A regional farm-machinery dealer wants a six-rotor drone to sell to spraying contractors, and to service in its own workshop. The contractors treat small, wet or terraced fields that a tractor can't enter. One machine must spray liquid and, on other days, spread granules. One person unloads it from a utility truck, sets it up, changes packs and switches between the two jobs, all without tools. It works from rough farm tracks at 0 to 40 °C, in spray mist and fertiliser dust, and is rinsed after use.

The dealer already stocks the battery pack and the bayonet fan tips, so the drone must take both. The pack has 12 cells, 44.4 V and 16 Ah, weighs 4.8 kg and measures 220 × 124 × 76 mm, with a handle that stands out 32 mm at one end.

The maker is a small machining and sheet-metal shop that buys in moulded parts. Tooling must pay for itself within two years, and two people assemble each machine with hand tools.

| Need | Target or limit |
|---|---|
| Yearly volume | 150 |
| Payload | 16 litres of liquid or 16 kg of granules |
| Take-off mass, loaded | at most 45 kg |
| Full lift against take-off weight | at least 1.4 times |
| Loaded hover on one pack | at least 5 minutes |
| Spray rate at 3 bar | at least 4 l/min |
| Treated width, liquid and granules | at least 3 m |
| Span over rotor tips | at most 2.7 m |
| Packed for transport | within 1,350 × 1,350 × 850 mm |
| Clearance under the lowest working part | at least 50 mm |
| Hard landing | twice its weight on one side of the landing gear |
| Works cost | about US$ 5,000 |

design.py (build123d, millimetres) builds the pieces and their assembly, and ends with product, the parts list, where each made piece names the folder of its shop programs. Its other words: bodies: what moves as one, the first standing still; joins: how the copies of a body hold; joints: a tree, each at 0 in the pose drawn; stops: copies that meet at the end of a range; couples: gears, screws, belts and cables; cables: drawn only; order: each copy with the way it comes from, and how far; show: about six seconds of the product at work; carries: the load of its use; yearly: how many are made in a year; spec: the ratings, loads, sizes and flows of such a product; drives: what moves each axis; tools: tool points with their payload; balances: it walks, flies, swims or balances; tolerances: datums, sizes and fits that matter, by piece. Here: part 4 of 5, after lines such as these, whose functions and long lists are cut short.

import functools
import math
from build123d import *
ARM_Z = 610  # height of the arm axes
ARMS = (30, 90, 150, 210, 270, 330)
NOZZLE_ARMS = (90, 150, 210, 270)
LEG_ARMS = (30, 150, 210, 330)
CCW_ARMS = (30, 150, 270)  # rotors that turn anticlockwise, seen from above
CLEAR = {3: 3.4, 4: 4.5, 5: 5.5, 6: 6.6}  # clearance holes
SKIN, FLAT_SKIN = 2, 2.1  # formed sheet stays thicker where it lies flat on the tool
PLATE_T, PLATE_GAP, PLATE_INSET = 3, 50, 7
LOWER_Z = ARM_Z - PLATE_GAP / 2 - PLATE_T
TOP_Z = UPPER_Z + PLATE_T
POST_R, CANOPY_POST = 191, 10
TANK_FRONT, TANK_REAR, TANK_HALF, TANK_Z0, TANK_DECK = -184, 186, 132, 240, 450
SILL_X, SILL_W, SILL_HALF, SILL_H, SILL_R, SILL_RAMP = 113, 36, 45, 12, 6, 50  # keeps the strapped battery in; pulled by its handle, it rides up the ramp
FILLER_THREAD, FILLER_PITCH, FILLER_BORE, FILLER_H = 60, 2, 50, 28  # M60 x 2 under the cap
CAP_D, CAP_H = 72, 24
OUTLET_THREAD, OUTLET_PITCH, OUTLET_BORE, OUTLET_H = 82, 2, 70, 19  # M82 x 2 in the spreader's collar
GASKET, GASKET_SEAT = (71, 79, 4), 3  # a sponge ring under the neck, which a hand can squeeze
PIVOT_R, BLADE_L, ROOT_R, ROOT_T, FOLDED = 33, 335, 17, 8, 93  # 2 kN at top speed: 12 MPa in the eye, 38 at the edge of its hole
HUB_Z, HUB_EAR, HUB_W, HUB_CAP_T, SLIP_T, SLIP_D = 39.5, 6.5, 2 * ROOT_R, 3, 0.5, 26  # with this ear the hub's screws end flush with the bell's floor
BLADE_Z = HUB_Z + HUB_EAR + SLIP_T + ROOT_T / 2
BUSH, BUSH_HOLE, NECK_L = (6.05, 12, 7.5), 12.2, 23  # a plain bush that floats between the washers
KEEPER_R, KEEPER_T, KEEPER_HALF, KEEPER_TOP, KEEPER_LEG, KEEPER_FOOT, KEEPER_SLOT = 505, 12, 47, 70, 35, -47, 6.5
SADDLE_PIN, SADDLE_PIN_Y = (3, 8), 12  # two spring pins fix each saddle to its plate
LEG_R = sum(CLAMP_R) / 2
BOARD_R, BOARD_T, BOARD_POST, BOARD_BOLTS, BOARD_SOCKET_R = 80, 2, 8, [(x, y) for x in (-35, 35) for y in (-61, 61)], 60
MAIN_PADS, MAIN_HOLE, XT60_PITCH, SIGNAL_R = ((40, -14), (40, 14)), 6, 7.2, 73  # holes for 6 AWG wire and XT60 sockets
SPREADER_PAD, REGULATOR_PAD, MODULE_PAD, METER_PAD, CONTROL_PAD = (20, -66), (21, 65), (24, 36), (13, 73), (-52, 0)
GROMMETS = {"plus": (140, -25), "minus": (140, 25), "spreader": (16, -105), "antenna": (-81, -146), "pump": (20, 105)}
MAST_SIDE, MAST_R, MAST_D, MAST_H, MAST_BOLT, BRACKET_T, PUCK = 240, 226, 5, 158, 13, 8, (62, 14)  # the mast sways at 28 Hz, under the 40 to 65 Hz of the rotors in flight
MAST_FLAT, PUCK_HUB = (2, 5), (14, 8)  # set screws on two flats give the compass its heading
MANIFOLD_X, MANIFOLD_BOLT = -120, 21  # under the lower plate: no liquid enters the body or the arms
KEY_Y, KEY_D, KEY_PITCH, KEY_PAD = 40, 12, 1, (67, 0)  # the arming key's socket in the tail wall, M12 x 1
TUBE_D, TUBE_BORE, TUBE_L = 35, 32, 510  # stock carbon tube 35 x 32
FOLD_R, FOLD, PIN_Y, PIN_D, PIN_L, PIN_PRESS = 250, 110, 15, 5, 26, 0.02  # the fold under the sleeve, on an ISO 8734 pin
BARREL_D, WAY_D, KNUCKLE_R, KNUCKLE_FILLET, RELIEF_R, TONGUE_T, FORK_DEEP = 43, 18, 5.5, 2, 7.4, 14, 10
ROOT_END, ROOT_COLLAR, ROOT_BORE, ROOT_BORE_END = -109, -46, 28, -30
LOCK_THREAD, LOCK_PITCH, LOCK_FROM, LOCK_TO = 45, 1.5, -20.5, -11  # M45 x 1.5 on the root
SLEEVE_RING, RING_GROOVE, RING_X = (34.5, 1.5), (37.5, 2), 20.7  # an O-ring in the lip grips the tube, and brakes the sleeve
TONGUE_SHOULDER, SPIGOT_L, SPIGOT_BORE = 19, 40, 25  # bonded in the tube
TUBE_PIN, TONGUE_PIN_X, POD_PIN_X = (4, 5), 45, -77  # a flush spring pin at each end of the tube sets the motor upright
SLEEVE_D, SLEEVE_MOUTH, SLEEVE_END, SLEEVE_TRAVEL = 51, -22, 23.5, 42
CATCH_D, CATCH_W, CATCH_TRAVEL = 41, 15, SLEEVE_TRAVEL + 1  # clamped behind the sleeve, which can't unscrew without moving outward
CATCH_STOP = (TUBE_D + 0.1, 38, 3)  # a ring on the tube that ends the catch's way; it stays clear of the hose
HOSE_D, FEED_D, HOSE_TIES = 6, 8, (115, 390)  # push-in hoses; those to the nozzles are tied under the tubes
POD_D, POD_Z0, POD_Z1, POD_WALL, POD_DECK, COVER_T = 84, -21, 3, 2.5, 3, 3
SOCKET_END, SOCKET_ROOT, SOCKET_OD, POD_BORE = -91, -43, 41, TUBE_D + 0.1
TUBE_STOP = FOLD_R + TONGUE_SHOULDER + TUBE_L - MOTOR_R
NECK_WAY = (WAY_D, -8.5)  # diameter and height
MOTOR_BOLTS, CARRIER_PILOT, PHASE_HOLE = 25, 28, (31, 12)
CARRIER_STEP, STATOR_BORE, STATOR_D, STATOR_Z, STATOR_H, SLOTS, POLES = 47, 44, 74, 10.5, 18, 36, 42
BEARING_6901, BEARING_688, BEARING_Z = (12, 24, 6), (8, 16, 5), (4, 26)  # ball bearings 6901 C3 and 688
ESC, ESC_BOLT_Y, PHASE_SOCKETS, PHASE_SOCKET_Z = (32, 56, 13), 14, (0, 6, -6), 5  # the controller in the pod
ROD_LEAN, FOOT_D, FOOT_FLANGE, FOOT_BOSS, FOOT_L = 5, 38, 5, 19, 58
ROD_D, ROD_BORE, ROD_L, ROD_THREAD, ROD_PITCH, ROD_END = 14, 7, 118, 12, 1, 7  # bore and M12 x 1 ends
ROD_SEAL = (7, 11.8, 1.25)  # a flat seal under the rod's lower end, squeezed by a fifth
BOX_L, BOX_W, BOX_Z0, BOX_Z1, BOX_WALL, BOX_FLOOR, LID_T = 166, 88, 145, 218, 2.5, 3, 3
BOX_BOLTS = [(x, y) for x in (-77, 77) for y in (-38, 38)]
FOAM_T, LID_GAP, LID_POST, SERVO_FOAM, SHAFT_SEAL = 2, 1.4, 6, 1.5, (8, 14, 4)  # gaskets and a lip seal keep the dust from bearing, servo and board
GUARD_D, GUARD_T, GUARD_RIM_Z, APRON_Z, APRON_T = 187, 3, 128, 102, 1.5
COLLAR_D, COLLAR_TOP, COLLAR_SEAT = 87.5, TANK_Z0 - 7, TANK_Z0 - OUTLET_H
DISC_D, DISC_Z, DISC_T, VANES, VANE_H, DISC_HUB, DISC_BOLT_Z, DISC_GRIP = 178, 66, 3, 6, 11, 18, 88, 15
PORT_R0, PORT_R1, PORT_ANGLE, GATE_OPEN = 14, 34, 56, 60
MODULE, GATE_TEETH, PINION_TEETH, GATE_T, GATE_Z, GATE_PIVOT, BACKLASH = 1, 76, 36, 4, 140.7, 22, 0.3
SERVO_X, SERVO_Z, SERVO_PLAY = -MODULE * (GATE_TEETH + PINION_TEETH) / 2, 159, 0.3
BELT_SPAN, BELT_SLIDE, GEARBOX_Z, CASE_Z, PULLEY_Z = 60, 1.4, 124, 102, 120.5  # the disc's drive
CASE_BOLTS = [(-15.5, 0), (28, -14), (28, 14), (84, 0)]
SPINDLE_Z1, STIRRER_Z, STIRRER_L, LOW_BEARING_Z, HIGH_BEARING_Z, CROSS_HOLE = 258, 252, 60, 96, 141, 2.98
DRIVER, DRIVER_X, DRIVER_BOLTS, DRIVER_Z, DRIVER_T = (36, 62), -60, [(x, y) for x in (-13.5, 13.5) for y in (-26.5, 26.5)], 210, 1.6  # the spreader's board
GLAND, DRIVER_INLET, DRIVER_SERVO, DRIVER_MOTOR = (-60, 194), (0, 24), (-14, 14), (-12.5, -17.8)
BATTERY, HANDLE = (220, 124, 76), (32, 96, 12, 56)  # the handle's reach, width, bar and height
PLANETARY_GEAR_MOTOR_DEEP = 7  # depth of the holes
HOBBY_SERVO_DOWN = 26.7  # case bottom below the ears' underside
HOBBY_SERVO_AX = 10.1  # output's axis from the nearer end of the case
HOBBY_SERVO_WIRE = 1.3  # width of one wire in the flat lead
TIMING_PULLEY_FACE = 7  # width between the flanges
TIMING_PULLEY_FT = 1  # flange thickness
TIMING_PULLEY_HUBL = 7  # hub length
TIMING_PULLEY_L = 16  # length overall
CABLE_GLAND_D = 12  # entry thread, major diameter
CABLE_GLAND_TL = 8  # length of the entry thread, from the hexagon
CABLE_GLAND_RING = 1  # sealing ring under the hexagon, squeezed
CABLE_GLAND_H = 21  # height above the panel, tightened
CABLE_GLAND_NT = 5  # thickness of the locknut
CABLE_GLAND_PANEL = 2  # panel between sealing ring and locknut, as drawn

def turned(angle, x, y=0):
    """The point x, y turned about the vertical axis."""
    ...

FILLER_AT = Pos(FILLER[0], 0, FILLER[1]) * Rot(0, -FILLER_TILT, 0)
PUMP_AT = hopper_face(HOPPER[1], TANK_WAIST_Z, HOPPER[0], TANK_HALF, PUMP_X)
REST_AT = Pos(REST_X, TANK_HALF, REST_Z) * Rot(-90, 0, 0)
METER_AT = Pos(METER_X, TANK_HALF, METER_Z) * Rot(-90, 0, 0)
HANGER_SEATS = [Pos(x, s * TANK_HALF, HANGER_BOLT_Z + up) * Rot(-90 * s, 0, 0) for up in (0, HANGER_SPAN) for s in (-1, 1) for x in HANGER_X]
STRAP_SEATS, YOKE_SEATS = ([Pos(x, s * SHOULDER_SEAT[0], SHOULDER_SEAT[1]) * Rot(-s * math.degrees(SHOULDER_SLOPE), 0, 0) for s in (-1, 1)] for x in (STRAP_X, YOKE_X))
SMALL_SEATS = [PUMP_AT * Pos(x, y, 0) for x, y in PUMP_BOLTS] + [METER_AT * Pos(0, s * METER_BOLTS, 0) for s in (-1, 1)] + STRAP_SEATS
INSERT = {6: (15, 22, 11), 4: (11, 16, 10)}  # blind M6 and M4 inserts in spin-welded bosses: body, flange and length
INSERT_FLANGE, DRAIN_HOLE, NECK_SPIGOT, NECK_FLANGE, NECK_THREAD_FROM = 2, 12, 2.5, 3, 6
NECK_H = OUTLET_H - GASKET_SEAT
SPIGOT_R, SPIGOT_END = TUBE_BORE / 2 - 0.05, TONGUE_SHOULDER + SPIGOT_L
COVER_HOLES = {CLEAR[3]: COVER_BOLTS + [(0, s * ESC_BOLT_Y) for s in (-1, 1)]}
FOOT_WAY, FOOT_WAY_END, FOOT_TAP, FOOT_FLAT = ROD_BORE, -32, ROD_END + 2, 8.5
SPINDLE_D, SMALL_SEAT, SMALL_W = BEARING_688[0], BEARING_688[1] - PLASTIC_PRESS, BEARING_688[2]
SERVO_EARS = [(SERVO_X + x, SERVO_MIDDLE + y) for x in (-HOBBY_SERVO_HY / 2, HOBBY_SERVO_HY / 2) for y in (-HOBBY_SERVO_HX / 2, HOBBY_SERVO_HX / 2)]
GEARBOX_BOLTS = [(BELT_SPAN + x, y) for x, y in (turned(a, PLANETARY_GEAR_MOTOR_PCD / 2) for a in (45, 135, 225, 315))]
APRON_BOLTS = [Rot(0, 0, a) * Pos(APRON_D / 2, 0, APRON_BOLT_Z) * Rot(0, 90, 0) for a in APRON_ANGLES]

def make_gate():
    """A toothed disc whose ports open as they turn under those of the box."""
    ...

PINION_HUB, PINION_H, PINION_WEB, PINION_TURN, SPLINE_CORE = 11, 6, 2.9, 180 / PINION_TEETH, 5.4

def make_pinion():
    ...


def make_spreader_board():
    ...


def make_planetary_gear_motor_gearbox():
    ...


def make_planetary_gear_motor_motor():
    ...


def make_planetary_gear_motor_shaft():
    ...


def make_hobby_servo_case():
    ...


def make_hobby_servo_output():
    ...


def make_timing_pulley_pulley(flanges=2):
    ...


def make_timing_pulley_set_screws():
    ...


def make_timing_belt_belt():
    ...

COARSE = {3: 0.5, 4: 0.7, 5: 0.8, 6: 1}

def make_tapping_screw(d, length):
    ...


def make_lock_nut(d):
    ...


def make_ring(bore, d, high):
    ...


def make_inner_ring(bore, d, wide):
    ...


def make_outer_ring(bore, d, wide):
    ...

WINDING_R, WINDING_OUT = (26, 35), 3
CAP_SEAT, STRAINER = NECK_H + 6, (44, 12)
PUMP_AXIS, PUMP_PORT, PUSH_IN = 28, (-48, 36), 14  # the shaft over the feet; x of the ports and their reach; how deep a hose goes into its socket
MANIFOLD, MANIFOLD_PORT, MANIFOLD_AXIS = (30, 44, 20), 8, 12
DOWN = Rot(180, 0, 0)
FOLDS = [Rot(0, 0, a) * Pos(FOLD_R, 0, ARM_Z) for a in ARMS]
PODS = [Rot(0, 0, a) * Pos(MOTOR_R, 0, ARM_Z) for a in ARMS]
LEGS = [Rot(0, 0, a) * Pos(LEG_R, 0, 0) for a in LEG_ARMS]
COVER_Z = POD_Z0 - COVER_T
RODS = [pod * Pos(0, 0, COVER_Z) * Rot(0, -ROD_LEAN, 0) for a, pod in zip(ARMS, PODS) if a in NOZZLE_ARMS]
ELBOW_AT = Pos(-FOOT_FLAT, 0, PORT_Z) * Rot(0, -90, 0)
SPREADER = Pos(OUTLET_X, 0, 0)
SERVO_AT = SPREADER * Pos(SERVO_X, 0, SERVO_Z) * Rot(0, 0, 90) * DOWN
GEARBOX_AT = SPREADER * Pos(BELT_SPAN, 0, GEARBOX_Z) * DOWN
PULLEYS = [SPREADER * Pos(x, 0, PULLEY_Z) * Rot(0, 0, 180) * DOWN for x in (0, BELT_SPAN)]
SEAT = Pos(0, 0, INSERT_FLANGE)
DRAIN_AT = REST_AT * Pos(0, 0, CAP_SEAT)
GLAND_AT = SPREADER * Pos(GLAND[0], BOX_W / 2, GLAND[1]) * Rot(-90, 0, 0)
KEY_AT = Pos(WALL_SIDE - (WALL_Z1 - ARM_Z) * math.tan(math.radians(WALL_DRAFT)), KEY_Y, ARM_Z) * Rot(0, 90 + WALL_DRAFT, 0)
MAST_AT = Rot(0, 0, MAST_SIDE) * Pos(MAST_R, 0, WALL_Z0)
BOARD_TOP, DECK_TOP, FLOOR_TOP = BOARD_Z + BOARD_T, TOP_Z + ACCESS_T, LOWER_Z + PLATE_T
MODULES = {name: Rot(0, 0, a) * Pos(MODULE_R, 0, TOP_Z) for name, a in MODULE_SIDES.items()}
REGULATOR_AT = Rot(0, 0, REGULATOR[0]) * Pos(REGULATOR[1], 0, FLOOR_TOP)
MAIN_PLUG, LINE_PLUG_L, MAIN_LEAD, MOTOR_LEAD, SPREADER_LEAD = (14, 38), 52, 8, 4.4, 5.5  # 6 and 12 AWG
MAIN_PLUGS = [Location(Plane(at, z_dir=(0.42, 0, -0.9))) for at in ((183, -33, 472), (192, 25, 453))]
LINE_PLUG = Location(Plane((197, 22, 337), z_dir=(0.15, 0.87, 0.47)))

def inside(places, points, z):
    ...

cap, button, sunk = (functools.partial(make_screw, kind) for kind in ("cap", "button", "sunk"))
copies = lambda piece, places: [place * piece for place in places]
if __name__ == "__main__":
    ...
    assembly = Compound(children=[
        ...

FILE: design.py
        SPREADER * Pos(0, DISC_GRIP / 2, DISC_BOLT_Z) * Rot(-90, 0, 0) * cap(3, 20),  # Disc bolt-1
        SPREADER * Pos(0, -DISC_GRIP / 2, DISC_BOLT_Z) * Rot(90, 0, 0) * make_lock_nut(3),  # Disc nut-1
        *copies(make_outer_ring(*BEARING_688), [SPREADER * Pos(0, 0, z) for z in (LOW_BEARING_Z, HIGH_BEARING_Z)]),  # Spindle bearing outer
        *copies(make_inner_ring(*BEARING_688), [SPREADER * Pos(0, 0, z) for z in (LOW_BEARING_Z, HIGH_BEARING_Z)]),  # Spindle bearing inner
        SPREADER * Pos(0, 0, LOW_BEARING_Z + SMALL_W) * make_ring(SPINDLE_D + 0.1, 10.4, PULLEY_Z - TIMING_PULLEY_L - LOW_BEARING_Z - SMALL_W),  # Spacer-1
        GEARBOX_AT * make_planetary_gear_motor_gearbox(),  # Disc gearbox-1
        GEARBOX_AT * make_planetary_gear_motor_motor(),  # Disc motor-1
        GEARBOX_AT * Rot(0, 0, 45) * make_planetary_gear_motor_shaft(),  # Gearbox shaft-1
        *copies(button(3, 8), [p * DOWN for p in inside([SPREADER], GEARBOX_BOLTS, GEARBOX_Z - GUARD_T)]),  # Gearbox screw
        PULLEYS[0] * make_timing_pulley_pulley(),  # Pulley-1
        PULLEYS[0] * make_timing_pulley_set_screws(),  # Pulley screws-1
        PULLEYS[1] * make_timing_pulley_pulley(flanges=1),  # Motor pulley-1
        PULLEYS[1] * make_timing_pulley_set_screws(),  # Motor pulley screws-1
        SPREADER * Pos(0, 0, PULLEY_Z - TIMING_PULLEY_HUBL - TIMING_PULLEY_FT - TIMING_PULLEY_FACE / 2) * make_timing_belt_belt(),  # Belt-1
        SPREADER * Pos(0, 0, GATE_Z) * make_gate(),  # Gate-1
        SPREADER * Pos(SERVO_X, 0, GATE_Z) * Rot(0, 0, PINION_TURN) * make_pinion(),  # Pinion-1
        SPREADER * Pos(SERVO_X, 0, GATE_Z) * DOWN * button(3, 6),  # Pinion screw-1
        SERVO_AT * make_hobby_servo_case(),  # Gate servo-1
        SERVO_AT * make_hobby_servo_output(),  # Servo output-1
        SPREADER * Pos(DRIVER_X, 0, DRIVER_Z) * Rot(0, 180, 0) * make_spreader_board(),  # Spreader board-1
        *copies(make_tapping_screw(2.9, 9.5), inside([SPREADER], SERVO_EARS, SERVO_Z)),  # Servo screw
        *copies(make_tapping_screw(2.9, 9.5), [p * DOWN for p in inside([SPREADER * Pos(DRIVER_X, 0, 0)], DRIVER_BOLTS, DRIVER_Z - DRIVER_T)]),  # Driver screw
        *copies(make_tapping_screw(2.9, 9.5), [p * DOWN for p in inside([SPREADER], CASE_BOLTS, CASE_Z - GUARD_T)]),  # Belt cover screw
        *copies(make_tapping_screw(2.9, 9.5), [SPREADER * p * Pos(0, 0, APRON_T) for p in APRON_BOLTS]),  # Apron screw
        *copies(make_tapping_screw(3.5, 13), [p * DOWN for p in inside([SPREADER], BOX_BOLTS, BOX_Z0 - GUARD_T)] + inside([SPREADER], BOX_BOLTS, BOX_Z1 + LID_T)),  # Box screw
    ])

# ---------------------------------------------------------------- product

N = range(1, len(ARMS) + 1)
NOZZLES = [k for k in N if ARMS[k - 1] in NOZZLE_ARMS]
ABOVE, BELOW = [0, 0, 1], [0, 0, -1]
PA12, ALU, ACETAL, ANODISED = "PA12", "aluminium 6061-T6", "acetal (POM)", "black anodised"
LAMINATE = "phenolic laminate"
BLACK, ORANGE, GREEN, WHITE = "#17181a plastic", "#ff7a10 plastic", "#0f5a3c plastic", "#f1f1ee plastic"


def point(place, x=0, y=0, z=0):
    return [round(v, 3) for v in (place * Pos(x, y, z)).position]


def way(place, x=0, y=0, z=0):
    return [round(v, 5) for v in ((place * Pos(x, y, z)).position - place.position).normalized()]


def some(name, count, k=1):
    """The names of the k-th set of count copies."""
    return [f"{name}-{(k - 1) * count + i}" for i in range(1, count + 1)]


def blade(k, i):
    same = [n for n in N if (ARMS[n - 1] in CCW_ARMS) == (ARMS[k - 1] in CCW_ARMS)]
    return some("Blade CCW" if ARMS[k - 1] in CCW_ARMS else "Blade CW", 2, same.index(k) + 1)[i]


def made(name, material, finish, **more):
    return {name: {"folder": name.lower().replace(" ", "_"), "material": material, "finish": finish, **more}}


def unit(name, sold_as, material, finish, grams, **more):
    return {name: {"bought": sold_as, "material": material, "finish": finish, "grams": grams, **more}}


def thread(male, d, start, end, pitch=None):
    return {"male": male, "d": d, "pitch": pitch or COARSE[d], "from": list(start), "to": list(end)}


def upright(male, d, z0, z1, pitch=None, points=((0, 0),)):
    return [thread(male, d, (x, y, z0), (x, y, z1), pitch) for x, y in points]


STANDARD = {
    "ISO4762 M4x65": ["Clamp screw"], "ISO4762 M5x35": ["Leg bolt"], "ISO4762 M3x20": ["Disc bolt"], "ISO4762 M3x25": ["Hub screw"], "ISO10642 M6x30": ["Pivot screw"], "ISO10642 M3x14": ["Foot screw"],
    "ISO7380 M3x6": ["Board screw", "Pinion screw"], "ISO7380 M3x8": ["Canopy screw", "Post screw", "Cover screw", "Controller screw", "Gearbox screw", "Access screw"], "ISO7380 M3x10": ["Module screw"],
    "ISO7380 M3x12": ["Wall screw"], "ISO7380 M3x14": ["Retaining screw"], "ISO7380 M3x20": ["Bracket screw"], "ISO7380 M4x10": ["Motor screw", "Insert screw"], "ISO7380 M4x14": ["Pod screw", "Yoke bolt"],
    "ISO7380 M5x16": ["Hanger screw"], "ISO7380 M6x12": ["Tank screw", "Yoke screw"], "ISO10511 M3": ["Module nut", "Disc nut"], "ISO10511 M4": ["Clamp nut", "Yoke nut"], "ISO7040 M5": ["Leg nut", "Hanger nut"], "ISO7040 M6": ["Pivot nut"],
    "TAPPING 2.9x9.5": ["Servo screw", "Belt cover screw", "Driver screw", "Apron screw"], "TAPPING 3.5x13": ["Box screw"], f"ISO2338 3x{STIRRER_L}": ["Stirrer"], "ISO4026 M3x5": ["Mast screw"],
}
HIGH_TENSILE = ("Clamp screw", "Clamp nut", "Hub screw", "Pivot screw", "Pivot nut")  # class 10.9 screws and their nuts; all others are stainless
PATCHED = ("Clamp screw", "Hub screw", "Foot screw", "Board screw", "Pinion screw", "Canopy screw", "Post screw", "Cover screw", "Controller screw", "Gearbox screw", "Access screw", "Wall screw", "Retaining screw",
           "Bracket screw", "Motor screw", "Insert screw", "Pod screw", "Tank screw", "Yoke screw", "Mast screw")  # those that go into tapped metal
GLAND_SET = "cable gland M12 x 1.5, cable 3.5 to 7 mm, nylon, IP68"
MOTOR_SET = "frameless outrunner motor 74 x 18, 36 slots, 42 poles, 100 KV, 50 V 34 A, 3.4 N m"
GEAR_MOTOR = "planetary gear motor 36 mm, 24 V, 1100 rpm, 0.2 N m"
SERVO = "hobby servo standard 60 g, digital, sealed to IP67, 180 deg, 2 N m"
PUMP = "diaphragm pump with motor, 12 V 60 W, 5 l/min, with 5 bar bypass and push-in sockets for 8 mm hose"
SPRAY_HEAD = "spray head with anti-drip valve, locking swivel, bayonet cap and fan tip 110-03"  # four give 4.7 l/min at 3 bar
OUTLET_CAP = "tank outlet cap M82 x 2 with liner, 50 mesh suction strainer and M12 x 1.5 port"
PULLEYS_SOLD = {"Pulley": "timing pulley GT2, 20 teeth, 6 mm belt, bore 8", "Motor pulley": "timing pulley GT2, 20 teeth, 6 mm belt, bore 8, with one flange"}
XT60 = "XT60 connector pair, 60 A, for board and cable"
KEY_SET = "sealed panel socket M12 x 1, 2 poles, with nut and pull-out shorting plug"
PIECES = {
    **made("Lower plate", LAMINATE, BLACK), **made("Upper plate", LAMINATE, BLACK), **made("Access plate", LAMINATE, BLACK),
    **made("Side wall", "ASA", ORANGE), **made("Canopy", "ASA", ORANGE), **made("Rim seal", "foam", "black rubber"),
    **made("Saddle", ALU, ANODISED), **made("Leg socket", ALU, ANODISED), **made("Skid", ALU, "aluminium"),
    **made("Mast bracket", "aluminium 5052-H32", ANODISED), **made("Mast", "aluminium 7075-T6", ANODISED), **made("Hanger", "aluminium 5052-H32", "#e9e9e6 paint"), **made("Yoke", "aluminium 5052-H32", ANODISED),
    **made("Power board", "FR4", "black plastic"), **made("Spreader board", "FR4", "green plastic"),
    **made("Hinge root", ALU, ANODISED, threads=[thread(True, LOCK_THREAD, (LOCK_FROM, 0, 0), (LOCK_TO, 0, 0), LOCK_PITCH)]),
    **made("Hinge tongue", ALU, ANODISED),
    **made("Lock sleeve", ALU, ANODISED, threads=[thread(False, LOCK_THREAD, (SLEEVE_MOUTH, 0, 0), (LOCK_TO, 0, 0), LOCK_PITCH)]),
    **made("Pod", ALU, ANODISED), **made("Pod cover", "aluminium 5052-H32", ANODISED), **made("Stator carrier", ALU, ANODISED), **made("Bell", ALU, ANODISED),
    **made("Rotor shaft", "stainless steel 420", "steel"), **made("Rotor spacer", ALU, "aluminium"), **made("Hub", "aluminium 7075-T6", ANODISED), **made("Hub cap", ALU, ANODISED),
    **made("Blade CCW", "PA6-GF30", "#343a44 plastic"), **made("Blade CW", "PA6-GF30", "#343a44 plastic"),
    **made("Keeper", "foam", "#1d1f24 rubber"),
    **made("Rod foot", ALU, ANODISED, threads=upright(False, ROD_THREAD, -FOOT_L, FOOT_TAP - FOOT_L, ROD_PITCH)),
    **made("Drop rod", ALU, ANODISED, threads=upright(True, ROD_THREAD, 0, ROD_END, ROD_PITCH) + upright(True, ROD_THREAD, -ROD_L, -ROD_L - ROD_END, ROD_PITCH)),
    **made("Tank", "HDPE", WHITE), **made("Filler neck", "HDPE", WHITE, threads=upright(True, FILLER_THREAD, NECK_THREAD_FROM, FILLER_H, FILLER_PITCH)),
    **{k: v for name in ("Outlet neck", "Cap rest") for k, v in made(name, "HDPE", WHITE, threads=upright(True, OUTLET_THREAD, NECK_THREAD_FROM, NECK_H, OUTLET_PITCH)).items()},
    **made("Drive box", PA12, "#1e1a1a plastic"), **made("Box lid", ACETAL, "#1e1a1a plastic", threads=upright(False, OUTLET_THREAD, COLLAR_SEAT, COLLAR_TOP, OUTLET_PITCH)),
    **made("Guard", PA12, GREEN), **made("Belt cover", PA12, GREEN), **made("Disc", PA12, GREEN), **made("Apron", "PP", "#a9cfc6 plastic"), **made("Lid gasket", "foam", "black rubber"), **made("Servo gasket", "foam", "black rubber"),
    **made("Spindle", "stainless steel 304", "steel"), **made("Gate", "aluminium 7075-T6", "grey anodised"), **made("Pinion", "stainless steel 303", "steel"),
    **{name: {"bought": size + " stainless" * (name not in HIGH_TENSILE) + " with locking patch" * (name in PATCHED)} for size, names in STANDARD.items() for name in names},
    **{f"Rotor bearing {ring}": {"bought": "BEARING 6901", "clearance": "C3"} for ring in ("outer", "inner")},  # C3 to ISO 5753-1, as both rings are pressed
    **{f"Spindle bearing {ring}": {"bought": "BEARING 688 stainless"} for ring in ("outer", "inner")},
    "Stay screw": {"bought": "ISO7380 M6x12 stainless with locking patch", "finish": "steel"}, "Canopy washer": {"bought": "NYLON M3"}, "Sleeve ring": {"bought": "ORING {}x{}".format(*SLEEVE_RING)},
    **unit("Hinge pin", f"hardened dowel pin {PIN_D} m6 x {PIN_L}, stainless, ISO 8734", "stainless steel 420", "steel", 4),
    **unit("Press nut", "broaching nut M3 with knurled shank, for laminate", "stainless steel 303", "steel", 0.3, threads=upright(False, 3, 1.5, -1.5)),
    **unit("Collar gasket", "closed-cell EPDM foam gasket {} x {} x {}".format(*GASKET), "foam", "black rubber", 0.7), **unit("Rod seal", "flat seal {} x {} x {}, FKM".format(*ROD_SEAL), "rubber FKM", "black rubber", 0.2),
    **unit("Spindle seal", "rotary shaft seal {} x {} x {} with dust lip, FKM".format(*SHAFT_SEAL), "rubber FKM", "black rubber", 0.8),
    **unit("Saddle pin", "slotted spring pin ISO 8752 {} x {}, stainless".format(*SADDLE_PIN), "stainless spring steel 301", "steel", 0.3),
    **unit("Tube pin", "slotted spring pin ISO 8752 {} x {}, stainless".format(*TUBE_PIN), "stainless spring steel 301", "steel", 0.3),
    **unit("Clamp washer", "large washer ISO7093 M4, 12 x 1, stainless", "stainless steel 304", "steel", 0.8), **unit("Hanger washer", "large washer ISO7093 M5, 15 x 1, stainless", "stainless steel 304", "steel", 1.2),
    **unit("Index screw", "knurled thumb screw M4 x 12, with collar, stainless, with locking patch", "stainless steel 303", "steel", 8, threads=upright(True, 4, 0, -12)),
    **unit("Hose tie", "cable tie 3.6 x 200, nylon, 180 N", "PA6", BLACK, 0.7, flexible=True),
    **unit("Arm seal", f"V-ring for a {BARREL_D} mm shaft, NBR", "rubber NBR", "black rubber", 3.5),
    **unit("Arm tube", f"carbon fibre tube {TUBE_D} x {TUBE_BORE} x {TUBE_L}", "carbon fibre", "#1a1c22 plastic", 125),
    **unit("Post", "aluminium pillar M3, 50 long, tapped at both ends", "aluminium", "aluminium", 3.2, threads=upright(False, 3, 0, 12) + upright(False, 3, PLATE_GAP, PLATE_GAP - 12)),
    **unit("Canopy post", "brass pillar M3, 10 long, with a 6 mm stud", "brass", "brass", 2, threads=upright(True, 3, 0, -6) + upright(False, 3, CANOPY_POST, 2)),
    **unit("Board post", "brass pillar M3, 8 long, tapped through", "brass", "brass", 1.3, threads=upright(False, 3, 0, BOARD_POST)),
    **unit("Gland body", GLAND_SET, "PA6", BLACK, 2, threads=upright(True, CABLE_GLAND_D, CABLE_GLAND_RING, CABLE_GLAND_RING - CABLE_GLAND_TL, 1.5)), **unit("Gland seal", GLAND_SET, "rubber", "black rubber", 0.6),
    **unit("Gland dome", GLAND_SET, "PA6", BLACK, 1.3), **unit("Gland locknut", GLAND_SET, "PA6", BLACK, 1, threads=upright(False, CABLE_GLAND_D, -CABLE_GLAND_PANEL, -CABLE_GLAND_PANEL - CABLE_GLAND_NT, 1.5)),
    **{k: v for name in ("Main lead tie", "Cable tie") for k, v in unit(name, "cable tie 2.5 x 100, nylon, 80 N", "PA6", BLACK, 0.3, flexible=True).items()},
    **unit("Phase bushing", "nylon snap bushing for a 12 mm hole in 3 mm plate", "PA6", BLACK, 0.4, flexible=True), **unit("Cable sleeve", "thin-walled PVC cable sleeve 18 mm, 10 long", "PVC", BLACK, 0.3),
    **unit("Cable bushing", "nylon snap bushing for a 12 mm hole in 3 mm plate", "PA6", BLACK, 0.4, flexible=True), **unit("Spacer", "steel spacer 8.1 x 10.4 x 3.5", "stainless steel 304", "steel", 0.9),
    **unit("Motor socket", XT60, "nylon and brass", "yellow plastic", 3.5), **unit("Motor plug", "XT60 cable plug, 60 A", "nylon and brass", "yellow plastic", 3.5),
    **unit("Key socket", KEY_SET, "nylon and brass", BLACK, 6, threads=upright(True, KEY_D, 0, -14, KEY_PITCH)),
    **unit("Key nut", KEY_SET, "nylon and brass", BLACK, 2, threads=upright(False, KEY_D, -SKIN, -SKIN - 4, KEY_PITCH)),
    **unit("Arming key", KEY_SET, "nylon and brass", "#c8304a plastic", 5),
    **unit("Sleeve catch", "bicycle seat clamp 34.9 mm with quick-release lever", "aluminium", ANODISED, 45),
    **unit("Catch stop", "rigid PVC ring {:.1f} x {} x {}".format(*CATCH_STOP), "PVC", BLACK, 0.7),
    **unit("Flight controller", "flight controller for spraying drones with gyroscopes, accelerometers and barometer, 5 V 3 W", "aluminium", "#2a2d33 paint", 90),
    **unit("Radio", "fan-cooled data and video radio 2.4 GHz, 12 V 8 W", "aluminium", ANODISED, 75),
    **unit("Power module", "power module, 12 to 60 V in, 5 V 3 A and 12 V 2 A out, fused", "aluminium", ANODISED, 40),
    **unit("Bus hub", "CAN bus hub, 5 V 0.5 W", "ABS", BLACK, 35), **unit("Receiver", "remote-control receiver 2.4 GHz, 5 V 0.5 W", "ABS", BLACK, 14),
    **unit("Antenna", "satellite antenna with compass, 5 V 0.5 W", "ABS", "#2a2a30 plastic", 45, threads=[thread(False, 3, (PUCK_HUB[0] / 2, 0, -PUCK_HUB[1] / 2), (MAST_D / 2, 0, -PUCK_HUB[1] / 2))]),
    **unit("Pump regulator", "pump regulator, 15 to 60 V in, 12 V 6 A out", "aluminium", ANODISED, 72),
    **unit("Manifold", "push-in manifold, one 8 mm and four 6 mm ports", "PBT", BLACK, 28),
    **unit("Motor controller", "potted field-oriented motor controller, 6 to 14 cells, 80 A, with 4 mm phase sockets", "aluminium", ANODISED, 75, threads=upright(False, 3, 0, 9, points=COVER_HOLES[CLEAR[3]][-2:])),
    **unit("Stator", MOTOR_SET, "electrical steel and copper", "copper", 370), **unit("Magnet ring", MOTOR_SET, "steel and neodymium", "steel", 98),
    **unit("Shim", "shim ring 12 x 18 x 1, steel, DIN 988", "steel", "steel", 1.1),
    **unit("Circlip", "shaft circlip DIN 471 12 x 1, groove 11.5 x 1.1", "spring steel", "blackened spring steel", 0.5),
    **unit("Friction washer", f"PTFE washer 6.2 x {SLIP_D} x {SLIP_T}", "PTFE", "white plastic", 0.5), **unit("Blade bush", "sintered bronze bush 6 x {1} x {2}".format(*BUSH), "sintered bronze", "bronze", 4.4),
    **unit("Hose elbow", "push-in hose elbow M6 for 6 mm hose", "PBT", BLACK, 8, threads=upright(True, 6, 0, -5)),
    **unit("Drain elbow", "swivel push-in elbow M12 x 1.5 with sealing ring, for 8 mm hose", "PBT", BLACK, 10, threads=upright(True, DRAIN_HOLE, 0, -5, 1.5)),
    **unit("Outlet cap", OUTLET_CAP, "PP", WHITE, 26, threads=upright(False, OUTLET_THREAD, TANK_Z0 - COLLAR_TOP, NECK_H, OUTLET_PITCH) + upright(False, DRAIN_HOLE, CAP_SEAT, NECK_H, 1.5)),
    **unit("Strainer", OUTLET_CAP, "stainless steel 316", "steel", 3),
    **unit("Nozzle valve", SPRAY_HEAD, ACETAL, BLACK, 26, threads=upright(False, ROD_THREAD, 0, -ROD_END - 1, ROD_PITCH)), **unit("Nozzle", SPRAY_HEAD, ACETAL, "#ff6a30 plastic", 11),
    **unit("Filler cap", "vented screw cap M60 x 2 with liner", "PP", "#1878e0 plastic", 29, threads=upright(False, FILLER_THREAD, FILLER_H + 3 - CAP_H, FILLER_H, FILLER_PITCH)),
    **{k: v for size, name, grams in ((6, "Hanger insert", 5), (4, "Small insert", 2.5))
       for k, v in unit(name, f"spin-weld boss, polyethylene, with a blind stainless insert M{size}", "HDPE", WHITE, grams, threads=upright(False, size, INSERT_FLANGE, 2 - INSERT[size][2])).items()},
    **unit("Pump", PUMP, "nylon and steel", BLACK, 390), **unit("Pump shaft", PUMP, "stainless steel", "steel", 33), **unit("Flowmeter", "turbine flowmeter with push-in ports for 8 mm hose, 5 V 0.1 W", ACETAL, BLACK, 30),
    **unit("Battery", "lithium polymer battery 44.4 V 16 Ah 20 C, 12 cells, with handle, protection board, fuse and thermistor", "lithium polymer", "#d9dadb plastic", 4800),
    **unit("Battery strap", "hook-and-loop battery strap 38 mm with eyelets", "webbing", "black fabric", 14),
    **unit("Red main plug", "anti-spark connector pair, one 8 mm pole for 6 AWG, 200 A, 300 A for a minute, red", "nylon and brass", "#c8304a plastic", 22),
    **unit("Black main plug", "connector pair, one 8 mm pole for 6 AWG, 200 A, 300 A for a minute, black", "nylon and brass", BLACK, 22),
    **unit("Spreader plug", "sealed in-line connector pair, 4 ways, 5 A", "nylon and brass", BLACK, 12),
    **unit("Disc gearbox", GEAR_MOTOR, "steel and zinc", "steel", 122, threads=upright(False, 3, 0, -PLANETARY_GEAR_MOTOR_DEEP, points=[(x - BELT_SPAN, y) for x, y in GEARBOX_BOLTS])),
    **unit("Disc motor", GEAR_MOTOR, "zinc steel", "grey zinc steel", 215), **unit("Gearbox shaft", GEAR_MOTOR, "steel C45", "steel", 11),
    **{k: v for name, sold_as in PULLEYS_SOLD.items() for k, v in {
        **unit(name, sold_as, "aluminium 6061", "aluminium", 4.7, threads=[thread(False, 3, (*turned(a, 4), 3.5), (*turned(a, 8), 3.5)) for a in (0, 90)]),
        **unit(f"{name} screws", sold_as, "steel 45H", "black steel", 0.3, threads=[thread(True, 3, (*turned(a, 4), 3.5), (*turned(a, 7), 3.5)) for a in (0, 90)])}.items()},
    **unit("Belt", "timing belt round-tooth 2 mm, 6 wide, endless, 160 long, 80 teeth", "rubber", "black rubber", 1.2, flexible=True),
    **unit("Gate servo", SERVO, "pa6, glass-filled", "black plastic", 59), **unit("Servo output", SERVO, "brass", "brass", 1.2, threads=upright(False, 3, 15.4, 10.6)),
}


def nozzle_parts(k):
    """What hangs under the pod of arm k."""
    if k not in NOZZLES:
        return some("Controller screw", 2, [n for n in N if n not in NOZZLES].index(k) + 1)
    j = NOZZLES.index(k) + 1
    return [f"{name}-{j}" for name in ("Rod foot", "Hose elbow", "Drop rod", "Nozzle valve", "Nozzle", "Rod seal")] + some("Foot screw", 2, j) + some("Hose tie", 2, j)


def put(names, come_from=None, travel=30, **more):
    step = {"put": [names] if isinstance(names, str) else names, **more}
    return step | {"from": come_from, "travel": travel} if come_from else step


def group(name, *steps):
    return {"group": name, "steps": list(steps)}


SERVO_TURN = GATE_OPEN * GATE_TEETH / PINION_TEETH
BODIES = {"frame": ["Lower plate-1"], "disc": ["Spindle-1", "Disc-1", "Disc bolt-1", "Disc nut-1", "Stirrer-1", "Spacer-1", "Pulley-1", "Pulley screws-1", *some("Spindle bearing inner", 2)],
          "disc motor": ["Gearbox shaft-1", "Motor pulley-1", "Motor pulley screws-1"], "gate": ["Gate-1"], "gate servo": ["Pinion-1", "Pinion screw-1", "Servo output-1"], "pump": ["Pump shaft-1"]}
JOINTS = [
    {"name": "disc motor", "type": "hinge", "on": "frame", "moves": "disc motor", "at": point(GEARBOX_AT), "axis": BELOW},
    {"name": "disc", "type": "hinge", "on": "frame", "moves": "disc", "at": point(SPREADER, z=LOW_BEARING_Z), "axis": BELOW},
    {"name": "gate servo", "type": "hinge", "on": "frame", "moves": "gate servo", "at": point(SERVO_AT), "axis": BELOW, "range": [0, SERVO_TURN]},
    {"name": "gate", "type": "hinge", "on": "frame", "moves": "gate", "at": point(SPREADER, z=GATE_Z), "axis": ABOVE, "range": [0, GATE_OPEN]},
    {"name": "pump", "type": "hinge", "on": "frame", "moves": "pump", "at": point(PUMP_AT * SEAT, z=PUMP_AXIS), "axis": [1, 0, 0]},
]
DRIVES = [
    {"joint": "disc motor", "by": ["Disc gearbox-1", "Gearbox shaft-1"], "rated": 0.2, "peak": 0.6, "speed": 6600},
    {"joint": "gate servo", "by": ["Gate servo-1", "Servo output-1"], "rated": 0.6, "peak": 2, "speed": 300},
    {"joint": "pump", "by": ["Pump-1", "Pump shaft-1"], "rated": 0.12, "peak": 0.14, "speed": 21000},
]
JOINS = [
    ["Rim seal-1", "Canopy-1", "glue"], ["Mast-1", "Mast bracket-1", "glue"],
    ["Flight controller-1", "Access plate-1", "glue"], *[[f"{name}-1", "Upper plate-1", "glue"] for name in MODULES],  # on double-sided foam tape
    *[[f"Drop rod-{j}", f"Rod foot-{j}", "glue"] for j in range(1, len(NOZZLES) + 1)],  # sealant in the thread
    *[[nut, "Upper plate-1", "press"] for nut in some("Press nut", 6)], *[[g, "Lower plate-1", "snap"] for g in some("Cable bushing", 5)],
    *[[pin, plate_name, "press"] for j, plate_name in enumerate(("Lower plate-1", "Upper plate-1"), 1) for pin in some("Saddle pin", 24, j)],
    *[[pin, f"Saddle-{j}", "press"] for j in range(1, 25) for pin in some("Saddle pin", 2, j)],
    *[[name, "Tank-1", "weld"] for name in ["Filler neck-1", "Outlet neck-1", "Cap rest-1"] + some("Hanger insert", 10) + some("Small insert", 8)],
    ["Battery-1", "Tank-1", "rests"],  # between shoulders, snout and sill, under its strap
    ["Arming key-1", "Key socket-1", "press"],  # held by the spring of its contacts, and pulled by hand
    ["Stirrer-1", "Spindle-1", "press"], ["Spindle seal-1", "Drive box-1", "press"],
    ["Spindle bearing outer-1", "Belt cover-1", "press"], ["Spindle bearing outer-2", "Drive box-1", "press"], ["Spindle bearing inner-2", "Spindle-1", "glue"],
]
STOPS, ROOT_STEPS, ARM_STEPS, PROP_STEPS = [], [], [], []
UNLOCKED, HALF_FOLD = SLEEVE_TRAVEL / LOCK_PITCH * 360, 60
for k, fold, pod in zip(N, FOLDS, PODS):
    one = lambda *names: [f"{name}-{k}" for name in names]
    out, nxt = way(fold, 1), k % len(ARMS) + 1
    outer, inner = some("Rotor bearing outer", 2, k), some("Rotor bearing inner", 2, k)
    BODIES |= {
        f"arm {k}": one("Hinge tongue", "Arm tube", "Catch stop", "Pod", "Phase bushing", "Cable sleeve", "Pod cover", "Motor controller", "Stator carrier", "Stator") + some("Tube pin", 2, k) + some("Pod screw", 2, k) + some("Cover screw", 4, k) + some("Motor screw", 4, k) + outer + nozzle_parts(k),
        f"sleeve {k}": one("Lock sleeve", "Sleeve ring"), f"catch {k}": one("Sleeve catch"), f"keeper {k}": one("Keeper"),
        f"rotor {k}": one("Bell", "Magnet ring", "Rotor shaft", "Rotor spacer", "Shim", "Circlip", "Hub", "Hub cap") + inner + some("Hub screw", 4, k) + some("Pivot screw", 2, k) + some("Pivot nut", 2, k) + some("Friction washer", 4, k) + some("Blade bush", 2, k),
    }
    JOINTS += [
        {"name": f"fold {k}", "type": "hinge", "on": "frame", "moves": f"arm {k}", "at": point(fold, y=PIN_Y), "axis": ABOVE, "range": [0, FOLD], "holds_by": one("Hinge tongue", "Hinge root"),  # the sleeve draws their butt faces together
         "after": {f"catch {k}": CATCH_TRAVEL, f"catch {nxt}": CATCH_TRAVEL, f"lock {k}": UNLOCKED, f"lock {nxt}": UNLOCKED, f"fold {nxt}": HALF_FOLD}},
        # the sleeve leaves the root's thread after seven turns and slides the rest of the way
        {"name": f"lock {k}", "type": "screw", "on": f"arm {k}", "moves": f"sleeve {k}", "at": point(fold), "axis": out, "pitch": LOCK_PITCH, "range": [0, UNLOCKED], "comes_out": True, "holds_by": one("Sleeve ring", "Arm tube"),
         "after": {f"catch {k}": CATCH_TRAVEL}},
        # the catch is opened by its lever and slid out of the sleeve's way
        {"name": f"catch {k}", "type": "slide", "on": f"arm {k}", "moves": f"catch {k}", "at": point(fold, SLEEVE_END), "axis": out, "range": [0, CATCH_TRAVEL], "holds_by": one("Sleeve catch", "Arm tube")},
        # the keeper is pushed off the blade tips, and then pulled off the tube before flight
        {"name": f"keeper {k}", "type": "slide", "on": f"arm {k}", "moves": f"keeper {k}", "at": point(fold, KEEPER_R - FOLD_R), "axis": way(fold, -1), "range": [0, 120], "loose": True},
        {"name": f"rotor {k}", "type": "hinge", "on": f"arm {k}", "moves": f"rotor {k}", "at": point(pod, z=STATOR_Z), "axis": ABOVE if ARMS[k - 1] in CCW_ARMS else BELOW},
    ]
    DRIVES.append({"joint": f"rotor {k}", "by": one("Stator", "Magnet ring"), "rated": 3.4, "peak": 6, "speed": 23100})  # 3850 rpm and 105 N with the propeller on; loaded hover is 3070 rpm
    STOPS += [{"joint": f"fold {k}", "at": end, "between": one("Hinge tongue", "Hinge root")} for end in (0, FOLD)]
    STOPS.append({"joint": f"catch {k}", "at": CATCH_TRAVEL, "between": one("Sleeve catch", "Catch stop")})
    JOINS += [[*one("Hinge pin", "Hinge root"), "press"], [*one("Arm tube", "Hinge tongue"), "glue"], [*one("Catch stop", "Arm tube"), "glue"], [*one("Pod", "Arm tube"), "clamp"], [*one("Stator", "Stator carrier"), "glue"], [*one("Magnet ring", "Bell"), "glue"],
              [*one("Rotor shaft", "Bell"), "press"], [*one("Circlip", "Rotor shaft"), "snap"], [*one("Motor socket"), "Power board-1", "solder"], [*one("Phase bushing", "Pod"), "snap"], [*one("Cable sleeve", "Pod"), "glue"],
              [*one("Motor plug", "Motor socket"), "press"],  # held by the spring of its contacts, and pulled by hand
              [*one("Arm seal", "Hinge root"), "press"],  # stretched onto the barrel
              *[[pin, *one(name), "press"] for pin, seat in zip(some("Tube pin", 2, k), ("Hinge tongue", "Pod")) for name in (seat, "Arm tube")],
              *[[ring, *one("Stator carrier"), "press"] for ring in outer],  # with retaining compound for 150 C
              *[[ring, *one("Rotor shaft"), "press"] for ring in inner]]
    for i, s in enumerate((1, -1)):
        name, washer = f"blade {k}{'ab'[i]}", some("Friction washer", 4, k)[2 * i]
        BODIES[name] = [blade(k, i)]
        JOINTS.append({"name": name, "type": "hinge", "on": f"rotor {k}", "moves": name, "at": point(pod, 0, s * PIVOT_R, BLADE_Z), "axis": [0, 0, -s], "range": [0, 2 * FOLDED], "holds_by": [washer, blade(k, i)]})
        STOPS += [{"joint": name, "at": end, "between": [blade(k, i), f"Hub-{k}"]} for end in (0, 2 * FOLDED)]
    under, pins = nozzle_parts(k), some("Tube pin", 2, k)
    ROOT_STEPS += [group(f"hinge {k}", put(one("Hinge root")), put(one("Arm seal"), way(fold, -1), 90), put(one("Hinge tongue"), out), put(one("Hinge pin"), ABOVE, 40)), put(f"@hinge {k}", out, 100)]
    ARM_STEPS += [
        group(f"bell {k}", put(one("Bell")), put(one("Magnet ring"), BELOW, 40), put(one("Rotor shaft"), ABOVE, 50)),
        group(f"motor {k}", put(one("Stator carrier")), put([outer[0], inner[0]], BELOW), put(one("Rotor spacer"), ABOVE), put([outer[1], inner[1]], ABOVE), put(one("Stator"), ABOVE, 40), put(one("Shim"), ABOVE),
              put(f"@bell {k}", ABOVE, 50),  # pressed on the shaft's flange, with a tubular anvil under the lower inner ring
              put(one("Circlip"), BELOW)),
        group(f"cover {k}", put(one("Pod cover")), put(one("Motor controller"), ABOVE), *([put(under[0], BELOW), put(under[6:8], BELOW)] if k in NOZZLES else [put(under, BELOW)])),
        group(f"pod {k}", put(one("Pod")), put(one("Phase bushing"), BELOW), put(one("Cable sleeve"), way(fold, -1), 60),
              put(f"@motor {k}", ABOVE), put(some("Motor screw", 4, k), BELOW, 40), put(f"@cover {k}", BELOW), put(some("Cover screw", 4, k), BELOW)),
        group(f"sleeve {k}", put(one("Lock sleeve")), put(one("Sleeve ring"), out)),
        put(one("Arm tube"), out, 60), put(pins[0], ABOVE), put(f"@sleeve {k}", out, TUBE_L + 60), put(one("Sleeve catch"), out, TUBE_L + 60), put(one("Catch stop"), out, TUBE_L + 60), put(f"@pod {k}", out, 60), put(pins[1], ABOVE), put(some("Pod screw", 2, k), ABOVE),
    ]
    if k in NOZZLES:
        rod = RODS[NOZZLES.index(k)]
        JOINS += [[tie, *one("Arm tube"), "tie"] for tie in under[8:]]
        ARM_STEPS += [put(under[1], way(rod, -1), 15), put(under[2], way(rod, z=-1)), group(f"spray head {k}", put(under[3:5]), put(under[5], way(rod, z=1))), put(f"@spray head {k}", way(rod, z=-1)), put(under[8:], in_place="tied")]
    washers = some("Friction washer", 4, k)
    PROP_STEPS += [
        group(f"propeller {k}", put(one("Hub")), put(some("Pivot screw", 2, k), BELOW, 40), put(washers[::2], ABOVE), put(some("Blade bush", 2, k), ABOVE),
              *[put(blade(k, i), ABOVE, 40) for i in ((1, 0) if ARMS[k - 1] in CCW_ARMS else (0, 1))], put(washers[1::2], ABOVE), put(one("Hub cap"), ABOVE), put(some("Pivot nut", 2, k), ABOVE)),
        put(f"@propeller {k}", ABOVE), put(some("Hub screw", 4, k), ABOVE),
        put(one("Keeper"), path=[[-60 * v for v in out], [0, 0, 90]]),
    ]

normal = lambda place: way(place, z=1)
ORDER = [
    put("Lower plate-1"), put(some("Saddle pin", 24), ABOVE), put(some("Saddle", 12), ABOVE), put(some("Cable bushing", 5), ABOVE),
    put(some("Board post", 4) + some("Post", 12), ABOVE), put(some("Board screw", 4) + some("Post screw", 6), BELOW),
    put("Yoke-1", BELOW), put(some("Clamp washer", 2, 17), ABOVE), put(some("Yoke bolt", 2), ABOVE), put(some("Yoke nut", 2), BELOW),

    group("board", put("Power board-1"), put(some("Motor socket", 6), ABOVE)), put("@board", ABOVE, 60), put(some("Board screw", 4, 2), ABOVE), put(some("Main lead tie", 2) + ["Cable tie-1"], in_place="tied"),
    put("Manifold-1", BELOW), put("Pump regulator-1", ABOVE, 60), put(some("Module screw", 4) + ["Bracket screw-1"], ABOVE, 60), put(some("Module nut", 4), BELOW),
    put("Side wall-1", BELOW, 170), put("Key socket-1", normal(KEY_AT)), put("Key nut-1", way(KEY_AT, z=-1), 20), put("Mast bracket-1", BELOW), put(some("Wall screw", 5) + ["Bracket screw-2", "Module nut-5"], BELOW),
    put(some("Hanger", 4), BELOW), put(some("Hanger screw", 4), BELOW), put(some("Hanger washer", 4), ABOVE, 70), put(some("Hanger nut", 4), ABOVE, 70),
    *ROOT_STEPS,  # the roots lie in the open lower saddles; the upper ones come down on them with their plate
    group("upper plate", put("Upper plate-1"), put(some("Press nut", 6) + some("Saddle pin", 24, 2), BELOW), put(some("Saddle", 12, 2), BELOW)), put("@upper plate", ABOVE, 50), put(some("Retaining screw", 6), ABOVE),
    put(some("Leg socket", 4), BELOW), put(some("Clamp washer", 24), ABOVE), put(some("Clamp screw", 24), ABOVE, 80), put(some("Clamp washer", 8, 4), BELOW), put(some("Clamp nut", 8), BELOW),
    put(some("Canopy post", 6) + some("Post screw", 6, 2), ABOVE),
    *ARM_STEPS, put(some("Motor plug", 6), ABOVE, 45),
    group("outlet cap", put(["Outlet cap-1", "Strainer-1"]), put("Drain elbow-1", normal(DRAIN_AT))),
    group("tank", put("Tank-1"), put("Filler neck-1", normal(FILLER_AT)), put("Outlet neck-1", BELOW), put("Cap rest-1", normal(REST_AT)),
          *[put(name, normal(seat)) for name, seat in zip(some("Hanger insert", 10) + some("Small insert", 8), HANGER_SEATS + YOKE_SEATS + SMALL_SEATS)],
          put(["Pump-1", "Pump shaft-1"], normal(PUMP_AT)), put("Flowmeter-1", normal(METER_AT)),
          *[put(name, normal(seat), 60) for name, seat in zip(some("Insert screw", 6), SMALL_SEATS)], put("Filler cap-1", normal(FILLER_AT))),
    put("@tank", BELOW, 260), *[put(name, normal(seat), 12) for name, seat in zip(some("Tank screw", 4) + some("Stay screw", 4) + some("Yoke screw", 2), HANGER_SEATS + YOKE_SEATS)],
    put("@outlet cap", normal(REST_AT)),
    put("Skid-1", path=[[0, 0, -34], [0, 900, 0]]), put("Skid-2", path=[[0, 0, -34], [0, -900, 0]]),
    *[put(f"Leg {part}-{j}", way(leg, y=s * side), travel) for j, (leg, s) in enumerate(zip(LEGS, (1, -1, 1, -1)), 1) for part, side, travel in (("bolt", 1, 36), ("nut", -1, 10))],
    group("box", put("Drive box-1"), put(["Spindle bearing outer-2", "Spindle bearing inner-2"], BELOW), put(["Gland body-1", "Gland seal-1", "Gland dome-1"], [0, 1, 0]), put("Gland locknut-1", [0, -1, 0], 10),
          put(["Spindle seal-1", "Servo gasket-1"], ABOVE, 80), put(["Gate servo-1", "Servo output-1"], ABOVE, 80), put(some("Servo screw", 4), ABOVE, 80),
          put("Pinion-1", BELOW), put("Pinion screw-1", BELOW), put("Gate-1", BELOW)),
    group("spindle", put("Spindle-1"), put(["Pulley-1", "Pulley screws-1"], BELOW, 70), put("Belt-1", in_place="wound")),
    group("belt cover", put("Belt cover-1"), put(["Spindle bearing outer-1", "Spindle bearing inner-1"], ABOVE)),
    group("lid", put("Box lid-1"), put("Spreader board-1", BELOW), put(some("Driver screw", 4), BELOW)),
    group("gear motor", put(["Disc gearbox-1", "Disc motor-1", "Gearbox shaft-1"]), put(["Motor pulley-1", "Motor pulley screws-1"], BELOW)),
    group("spreader", put("Guard-1"), put("@gear motor", ABOVE, 50), put(some("Gearbox screw", 4), BELOW), put("@box", ABOVE, 90), put(some("Box screw", 4), BELOW),
          put("@spindle", BELOW, 170),  # the belt comes with it, and slides onto the open end of the motor's pulley
          put("Spacer-1", BELOW, 50), put("@belt cover", BELOW, 50), put(some("Belt cover screw", 4), BELOW),
          put("Stirrer-1", [0, 1, 0], 70), put("Lid gasket-1", ABOVE, 55), put("@lid", ABOVE, 55), put(some("Box screw", 4, 2), ABOVE), put("Disc-1", BELOW, 40), put("Disc bolt-1", [0, 1, 0]), put("Disc nut-1", [0, -1, 0]), put("Apron-1", BELOW, 90),
          *[put(name, normal(place)) for name, place in zip(some("Apron screw", 4), APRON_BOLTS)], put("Collar gasket-1", ABOVE)),
    put("@spreader", BELOW, 45), put("Index screw-1", [0, 1, 0]),
    put("Battery-1", path=[[0, 0, SILL_H + 1], [400, 0, 0]]), put("Battery strap-1", path=[[0, 0, 41], [0, -400, 0]]), *[put(name, normal(seat), 12) for name, seat in zip(some("Insert screw", 2, 4), STRAP_SEATS)],
    put(["Red main plug-1", "Black main plug-1", "Spreader plug-1"], [1, 0, 0]), put("Arming key-1", normal(KEY_AT)),
    put("Access plate-1", ABOVE), put(some("Access screw", 6) + ["Flight controller-1"] + [f"{name}-1" for name in MODULES], ABOVE),
    group("canopy", put("Canopy-1"), put("Rim seal-1", BELOW)), put("@canopy", ABOVE, 70), put(some("Canopy washer", 6), ABOVE), put(some("Canopy screw", 6), ABOVE),
    put("Mast-1", ABOVE), put("Antenna-1", ABOVE), put(some("Mast screw", 2), way(MAST_AT, 1)), *PROP_STEPS,
]

WORLD = Pos()


def cable(d, finish, *points):
    """Each point: body, place, position and direction in that place."""
    return {"d": d, "finish": finish, "through": [[body, point(place, *p), way(place, *along)] for body, place, p, along in points]}


def fixed(d, finish, *points):
    return cable(d, finish, *[("frame", *p) if len(p) == 3 else ("frame", WORLD, *p) for p in points])


# Supply: the 12-cell battery gives 44.4 V, 125 A in loaded hover and 275 A at most, through the two main plugs (6 AWG) to the power board. Pulling the plugs is the only hard stop; the radio disarms the motors, and without its key the flight controller doesn't arm them. In flight it ignores the key.
#   44.4 V, 45 A each, as limited in the controllers: six XT60 sockets and 12 AWG pairs in the arms to the motor controllers. A signal lead runs beside each pair.
#   Three 12 AWG phase leads with bullet plugs run from each controller to its stator: 34 A rated, 63 A peak.
#   5 V 3 A and 12 V 2 A: power module, fed from the board, for flight controller, bus hub, receiver, antenna, flowmeter, and the radio with its fan.
#   12 V 6 A: pump regulator, fed and commanded from the board, for the pump.
#   44.4 V 3 A, fused on the board: spreader cable and plug to the spreader board, which makes 5 V 3 A for the gate servo and pulses the disc motor at a mean 24 V.
#   It reads the motor's current on a shunt, holds it to 5 A, and stops a jammed disc after a second.
# The motors have no brakes and no encoders; the servo has its own potentiometer.
X, Y, Z = (1, 0, 0), (0, 1, 0), (0, 0, 1)
BACK, NEAR, SINK = (-1, 0, 0), (0, -1, 0), (0, 0, -1)
RED, DARK, HOSE = "#b02030 rubber", "black rubber", "clear"
SLACK = [(95 + 50 * i, 10 * (-1) ** i) for i in range(8)]  # waves in the arm's tube, which give the 34 mm that the fold draws
CABLES = []
for k, fold, pod in zip(N, FOLDS, PODS):
    arm, spoke = f"arm {k}", Rot(0, 0, ARMS[k - 1])
    along_arm = lambda y, z: [("frame", fold, (ROOT_END + 4, y, z), X), ("frame", fold, (ROOT_BORE_END, y, z), X), (arm, fold, (TONGUE_SHOULDER + 2, y, z), X), (arm, fold, (SPIGOT_END - 6, y, z), X),
                              *[(arm, fold, (x, y + side, z), X) for x, side in SLACK], (arm, pod, (TUBE_STOP - 42, y, z), X), (arm, pod, (TUBE_STOP, y, z + NECK_WAY[1]), X)]
    for s, finish in ((-1, RED), (1, DARK)):
        CABLES.append(cable(MOTOR_LEAD, finish, ("frame", spoke, (BOARD_SOCKET_R, s * XT60_PITCH / 2, BOARD_TOP + 18), Z), ("frame", spoke, (BOARD_SOCKET_R + 17, s * XT60_PITCH / 2, BOARD_TOP + 34), X),
                            *along_arm(s * 2.6, -1.5), (arm, pod, (-ESC[0] / 2, s * 6, -11), X)))
    CABLES.append(cable(2.5, DARK, ("frame", spoke, (SIGNAL_R, 0, BOARD_TOP), Z), ("frame", spoke, (BOARD_R + 12, 0, ARM_Z + 5), X), *along_arm(0, 2.8), (arm, pod, (-ESC[0] / 2, 0, -9.5), (1, 0, -0.3))))
    for socket, (x, y) in zip(PHASE_SOCKETS, (turned(a, 2.55) for a in (0, 120, 240))):
        CABLES.append(cable(MOTOR_LEAD, DARK, (arm, pod, (ESC[0] / 2, socket, POD_Z0 + PHASE_SOCKET_Z), X), (arm, pod, (PHASE_HOLE[0] + x, y, -1.5), Z), (arm, pod, (PHASE_HOLE[0] + x, y, STATOR_Z - WINDING_OUT), Z)))
    if k in NOZZLES:  # the hose runs under the body, crosses the fold below its pin, and follows the tube's underside
        s, beside_leg = math.copysign(1, 180 - ARMS[k - 1]), ARMS[k - 1] in LEG_ARMS
        low, under_tube = LOWER_Z - MANIFOLD_AXIS, -(TUBE_D + HOSE_D) / 2
        outlet = ("frame", WORLD, (MANIFOLD_X + (-MANIFOLD_PORT if beside_leg else MANIFOLD_PORT), s * MANIFOLD[1] / 2, low), (0, s, 0))
        under_body = [("frame", spoke, (LEG_R, s * 21, low - 1), X)] if beside_leg else [("frame", WORLD, (-62, s * 88, low), (0.8, s * 0.6, 0)), ("frame", spoke, (LEG_R, 0, low - 1), X)]
        CABLES.append(cable(HOSE_D, HOSE, outlet, *under_body, ("frame", fold, (0, PIN_Y, -46), X), *[(arm, fold, (x, 0, under_tube), X) for x in HOSE_TIES],
                            (arm, pod, (SOCKET_END, 0, COVER_Z - 2), (1, 0, -0.08)), (arm, pod, (-40, 0, COVER_Z - 5), X), (arm, RODS[NOZZLES.index(k)] * ELBOW_AT, (21, 0, 13), BACK)))
for finish, pad, name, plug in zip((RED, DARK), MAIN_PADS, ("plus", "minus"), MAIN_PLUGS):
    x, y = GROMMETS[name]
    end = point(plug, z=MAIN_PLUG[1] - 8)
    CABLES += [fixed(MAIN_LEAD, finish, ((*pad, BOARD_TOP), Z), ((72, pad[1], 626), X), ((108, (pad[1] + y) / 2, 624), (1, y / 200, -0.1)), ((x, y, FLOOR_TOP + 5), SINK), ((x, y, LOWER_Z - 4), SINK), (plug, (0, 0, 0), Z)),
               fixed(MAIN_LEAD, finish, ((BATTERY[0] / 2, end[1], TANK_DECK + SILL_H + 8), X), ((SILL_X + SILL_W, end[1], TANK_DECK + SILL_H + 6), (1, 0, -0.2)), ((end[0] - 5, end[1], end[2]), (1, 0, (end[2] - TANK_DECK - 10) / 30)))]


def dropped(name, pad):
    """From a pad of the power board, down through a grommet."""
    x, y = GROMMETS[name]
    return [((*pad, BOARD_TOP), Z), (((x + pad[0]) / 2, (y + pad[1]) / 2, 617), (x - pad[0], y - pad[1], 0)), ((x, y, FLOOR_TOP + 5), SINK), ((x, y, LOWER_Z - 4), SINK)]


PUMP_SEAT, METER_SEAT, DRIVER_AT = PUMP_AT * SEAT, METER_AT * SEAT, SPREADER * Pos(DRIVER_X, 0, DRIVER_Z - DRIVER_T) * Rot(0, 180, 0)
FC = lambda s, y: ((s * 36, y, DECK_TOP + 11), (s, 0, 0))
in_pump = lambda s: [(PUMP_SEAT, (PUMP_PORT[0], s * (PUMP_PORT[1] - deep), PUMP_AXIS + 18), NEAR) for deep in (0, PUSH_IN)]
port = lambda name, length, y, high: (MODULES[name], (-length / 2, y, high), X)
CABLES += [
    fixed(SPREADER_LEAD, DARK, *dropped("spreader", SPREADER_PAD), ((25, -137, 542), (0.35, -0.6, -0.75)), ((40, -147, 500), (0.2, -0.05, -1)), ((48, -147, 436), (0.2, 0, -1)), ((78, -146, 357), (0.55, 0, -0.83)), ((138, -138, 303), (0.9, 0.35, -0.15)),
          ((178, -100, 320), (0.5, 0.8, 0.3)), ((194, -40, 330), Y), (LINE_PLUG, (0, 0, 0), Z)),
    fixed(SPREADER_LEAD, DARK, (LINE_PLUG, (0, 0, LINE_PLUG_L), Z), ((172, 118, 362), (-0.8, 0.5, -0.3)), ((100, 122, 275), (-0.65, -0.15, -0.75)), ((0, 100, 218), (-1, -0.05, -0.25)), ((-74, 94, 195), (-1, -0.1, 0)),
          (GLAND_AT, (0, 0, CABLE_GLAND_H), SINK), (GLAND_AT, (0, 0, CABLE_GLAND_RING - CABLE_GLAND_TL), SINK), (DRIVER_AT, (*DRIVER_INLET, 0), SINK)),
    *[fixed(HOBBY_SERVO_WIRE, finish, (SERVO_AT, (HOBBY_SERVO_AX, 1.4 * s, 4 - HOBBY_SERVO_DOWN), X), (SPREADER, (SERVO_X + 1.4 * s, 19, 190), Z), (DRIVER_AT, (DRIVER_SERVO[0], DRIVER_SERVO[1] - 2 * s, 0), SINK))
      for s, finish in ((1, DARK), (0, RED), (-1, "orange rubber"))],
    *[fixed(1.8, finish, (DRIVER_AT, (DRIVER_MOTOR[0], DRIVER_MOTOR[1] + s * 1.98, 0), Z), (SPREADER, (-38, -26, 200 + 2 * s), (0.6, -0.8, 0)), (SPREADER, (0, -39.2, 204 + 2 * s), X), (SPREADER, (34, -27, 210 + s), (0.75, 0.65, 0.1)),
            (SPREADER, (BELT_SPAN + s * 11.8, -1.6, 211.5), Y)) for s, finish in ((-1, RED), (1, DARK))],
    fixed(4, DARK, ((*REGULATOR_PAD, BOARD_TOP), Z), ((40, 92, 612), (0.6, 0.8, 0)), (REGULATOR_AT, (-17, -8, 16), X)),
    fixed(4, DARK, (REGULATOR_AT, (-17, 12, 18), BACK), ((36, 110, 607), (-0.9, -0.4, 0)), ((*GROMMETS["pump"], FLOOR_TOP + 2), SINK), ((*GROMMETS["pump"], LOWER_Z - 4), SINK), ((52, 104, 550), (0.85, 0.1, -0.5)), ((80, 141, 470), (0, 0.2, -1)),
          ((72, 146, 340), (0.1, 0, -1)), (PUMP_SEAT, (55, -10, PUMP_AXIS), BACK)),
    fixed(2.5, DARK, (METER_SEAT, (10, -14, 16), (0.5, -0.85, 0)), ((14, 132, 508), (0.05, -0.4, 1)), ((GROMMETS["pump"][0] - 2.5, GROMMETS["pump"][1], LOWER_Z - 4), Z), ((GROMMETS["pump"][0] - 2.5, GROMMETS["pump"][1], FLOOR_TOP + 2), Z),
          ((14, 88, 606), NEAR), ((*METER_PAD, BOARD_TOP), SINK)),
    fixed(3, DARK, ((*CONTROL_PAD, BOARD_TOP), Z), ((-52, 26, TOP_Z - 8), (0, 0.3, 1)), ((-52, 28, DECK_TOP + 2), Z), ((-48, 18, DECK_TOP + 15), (0.4, -0.9, 0)), ((-36, 12, DECK_TOP + 11), X)),
    fixed(3, DARK, ((*MODULE_PAD, BOARD_TOP), Z), ((47, 37, TOP_Z - 6), (0.1, 0, 1)), ((48, 37, DECK_TOP + 2), Z), ((52, 58, DECK_TOP + 14), (0.2, 1, 0)), port("Power module", 40, -10, 6.5)),
    fixed(3, DARK, FC(1, 12), ((54, 40, DECK_TOP + 20), (-0.2, 1, 0)), port("Power module", 40, 10, 6.5)),
    fixed(3, DARK, FC(1, 0), port("Radio", 52, 13, 10)),
    fixed(2.5, DARK, (KEY_AT, (0, 0, -18), SINK), ((150, 12, 606), (-0.85, -0.5, 0)), ((120, 0, 606), BACK), ((82, 0, 606), BACK), ((*KEY_PAD, BOARD_TOP), SINK)),
    fixed(3, DARK, FC(1, -12), ((56, -45, DECK_TOP + 12), NEAR), port("Receiver", 40, 0, 6)),
    fixed(3, DARK, FC(-1, -12), ((-56, -45, DECK_TOP + 12), NEAR), port("Bus hub", 44, -6, 7)),
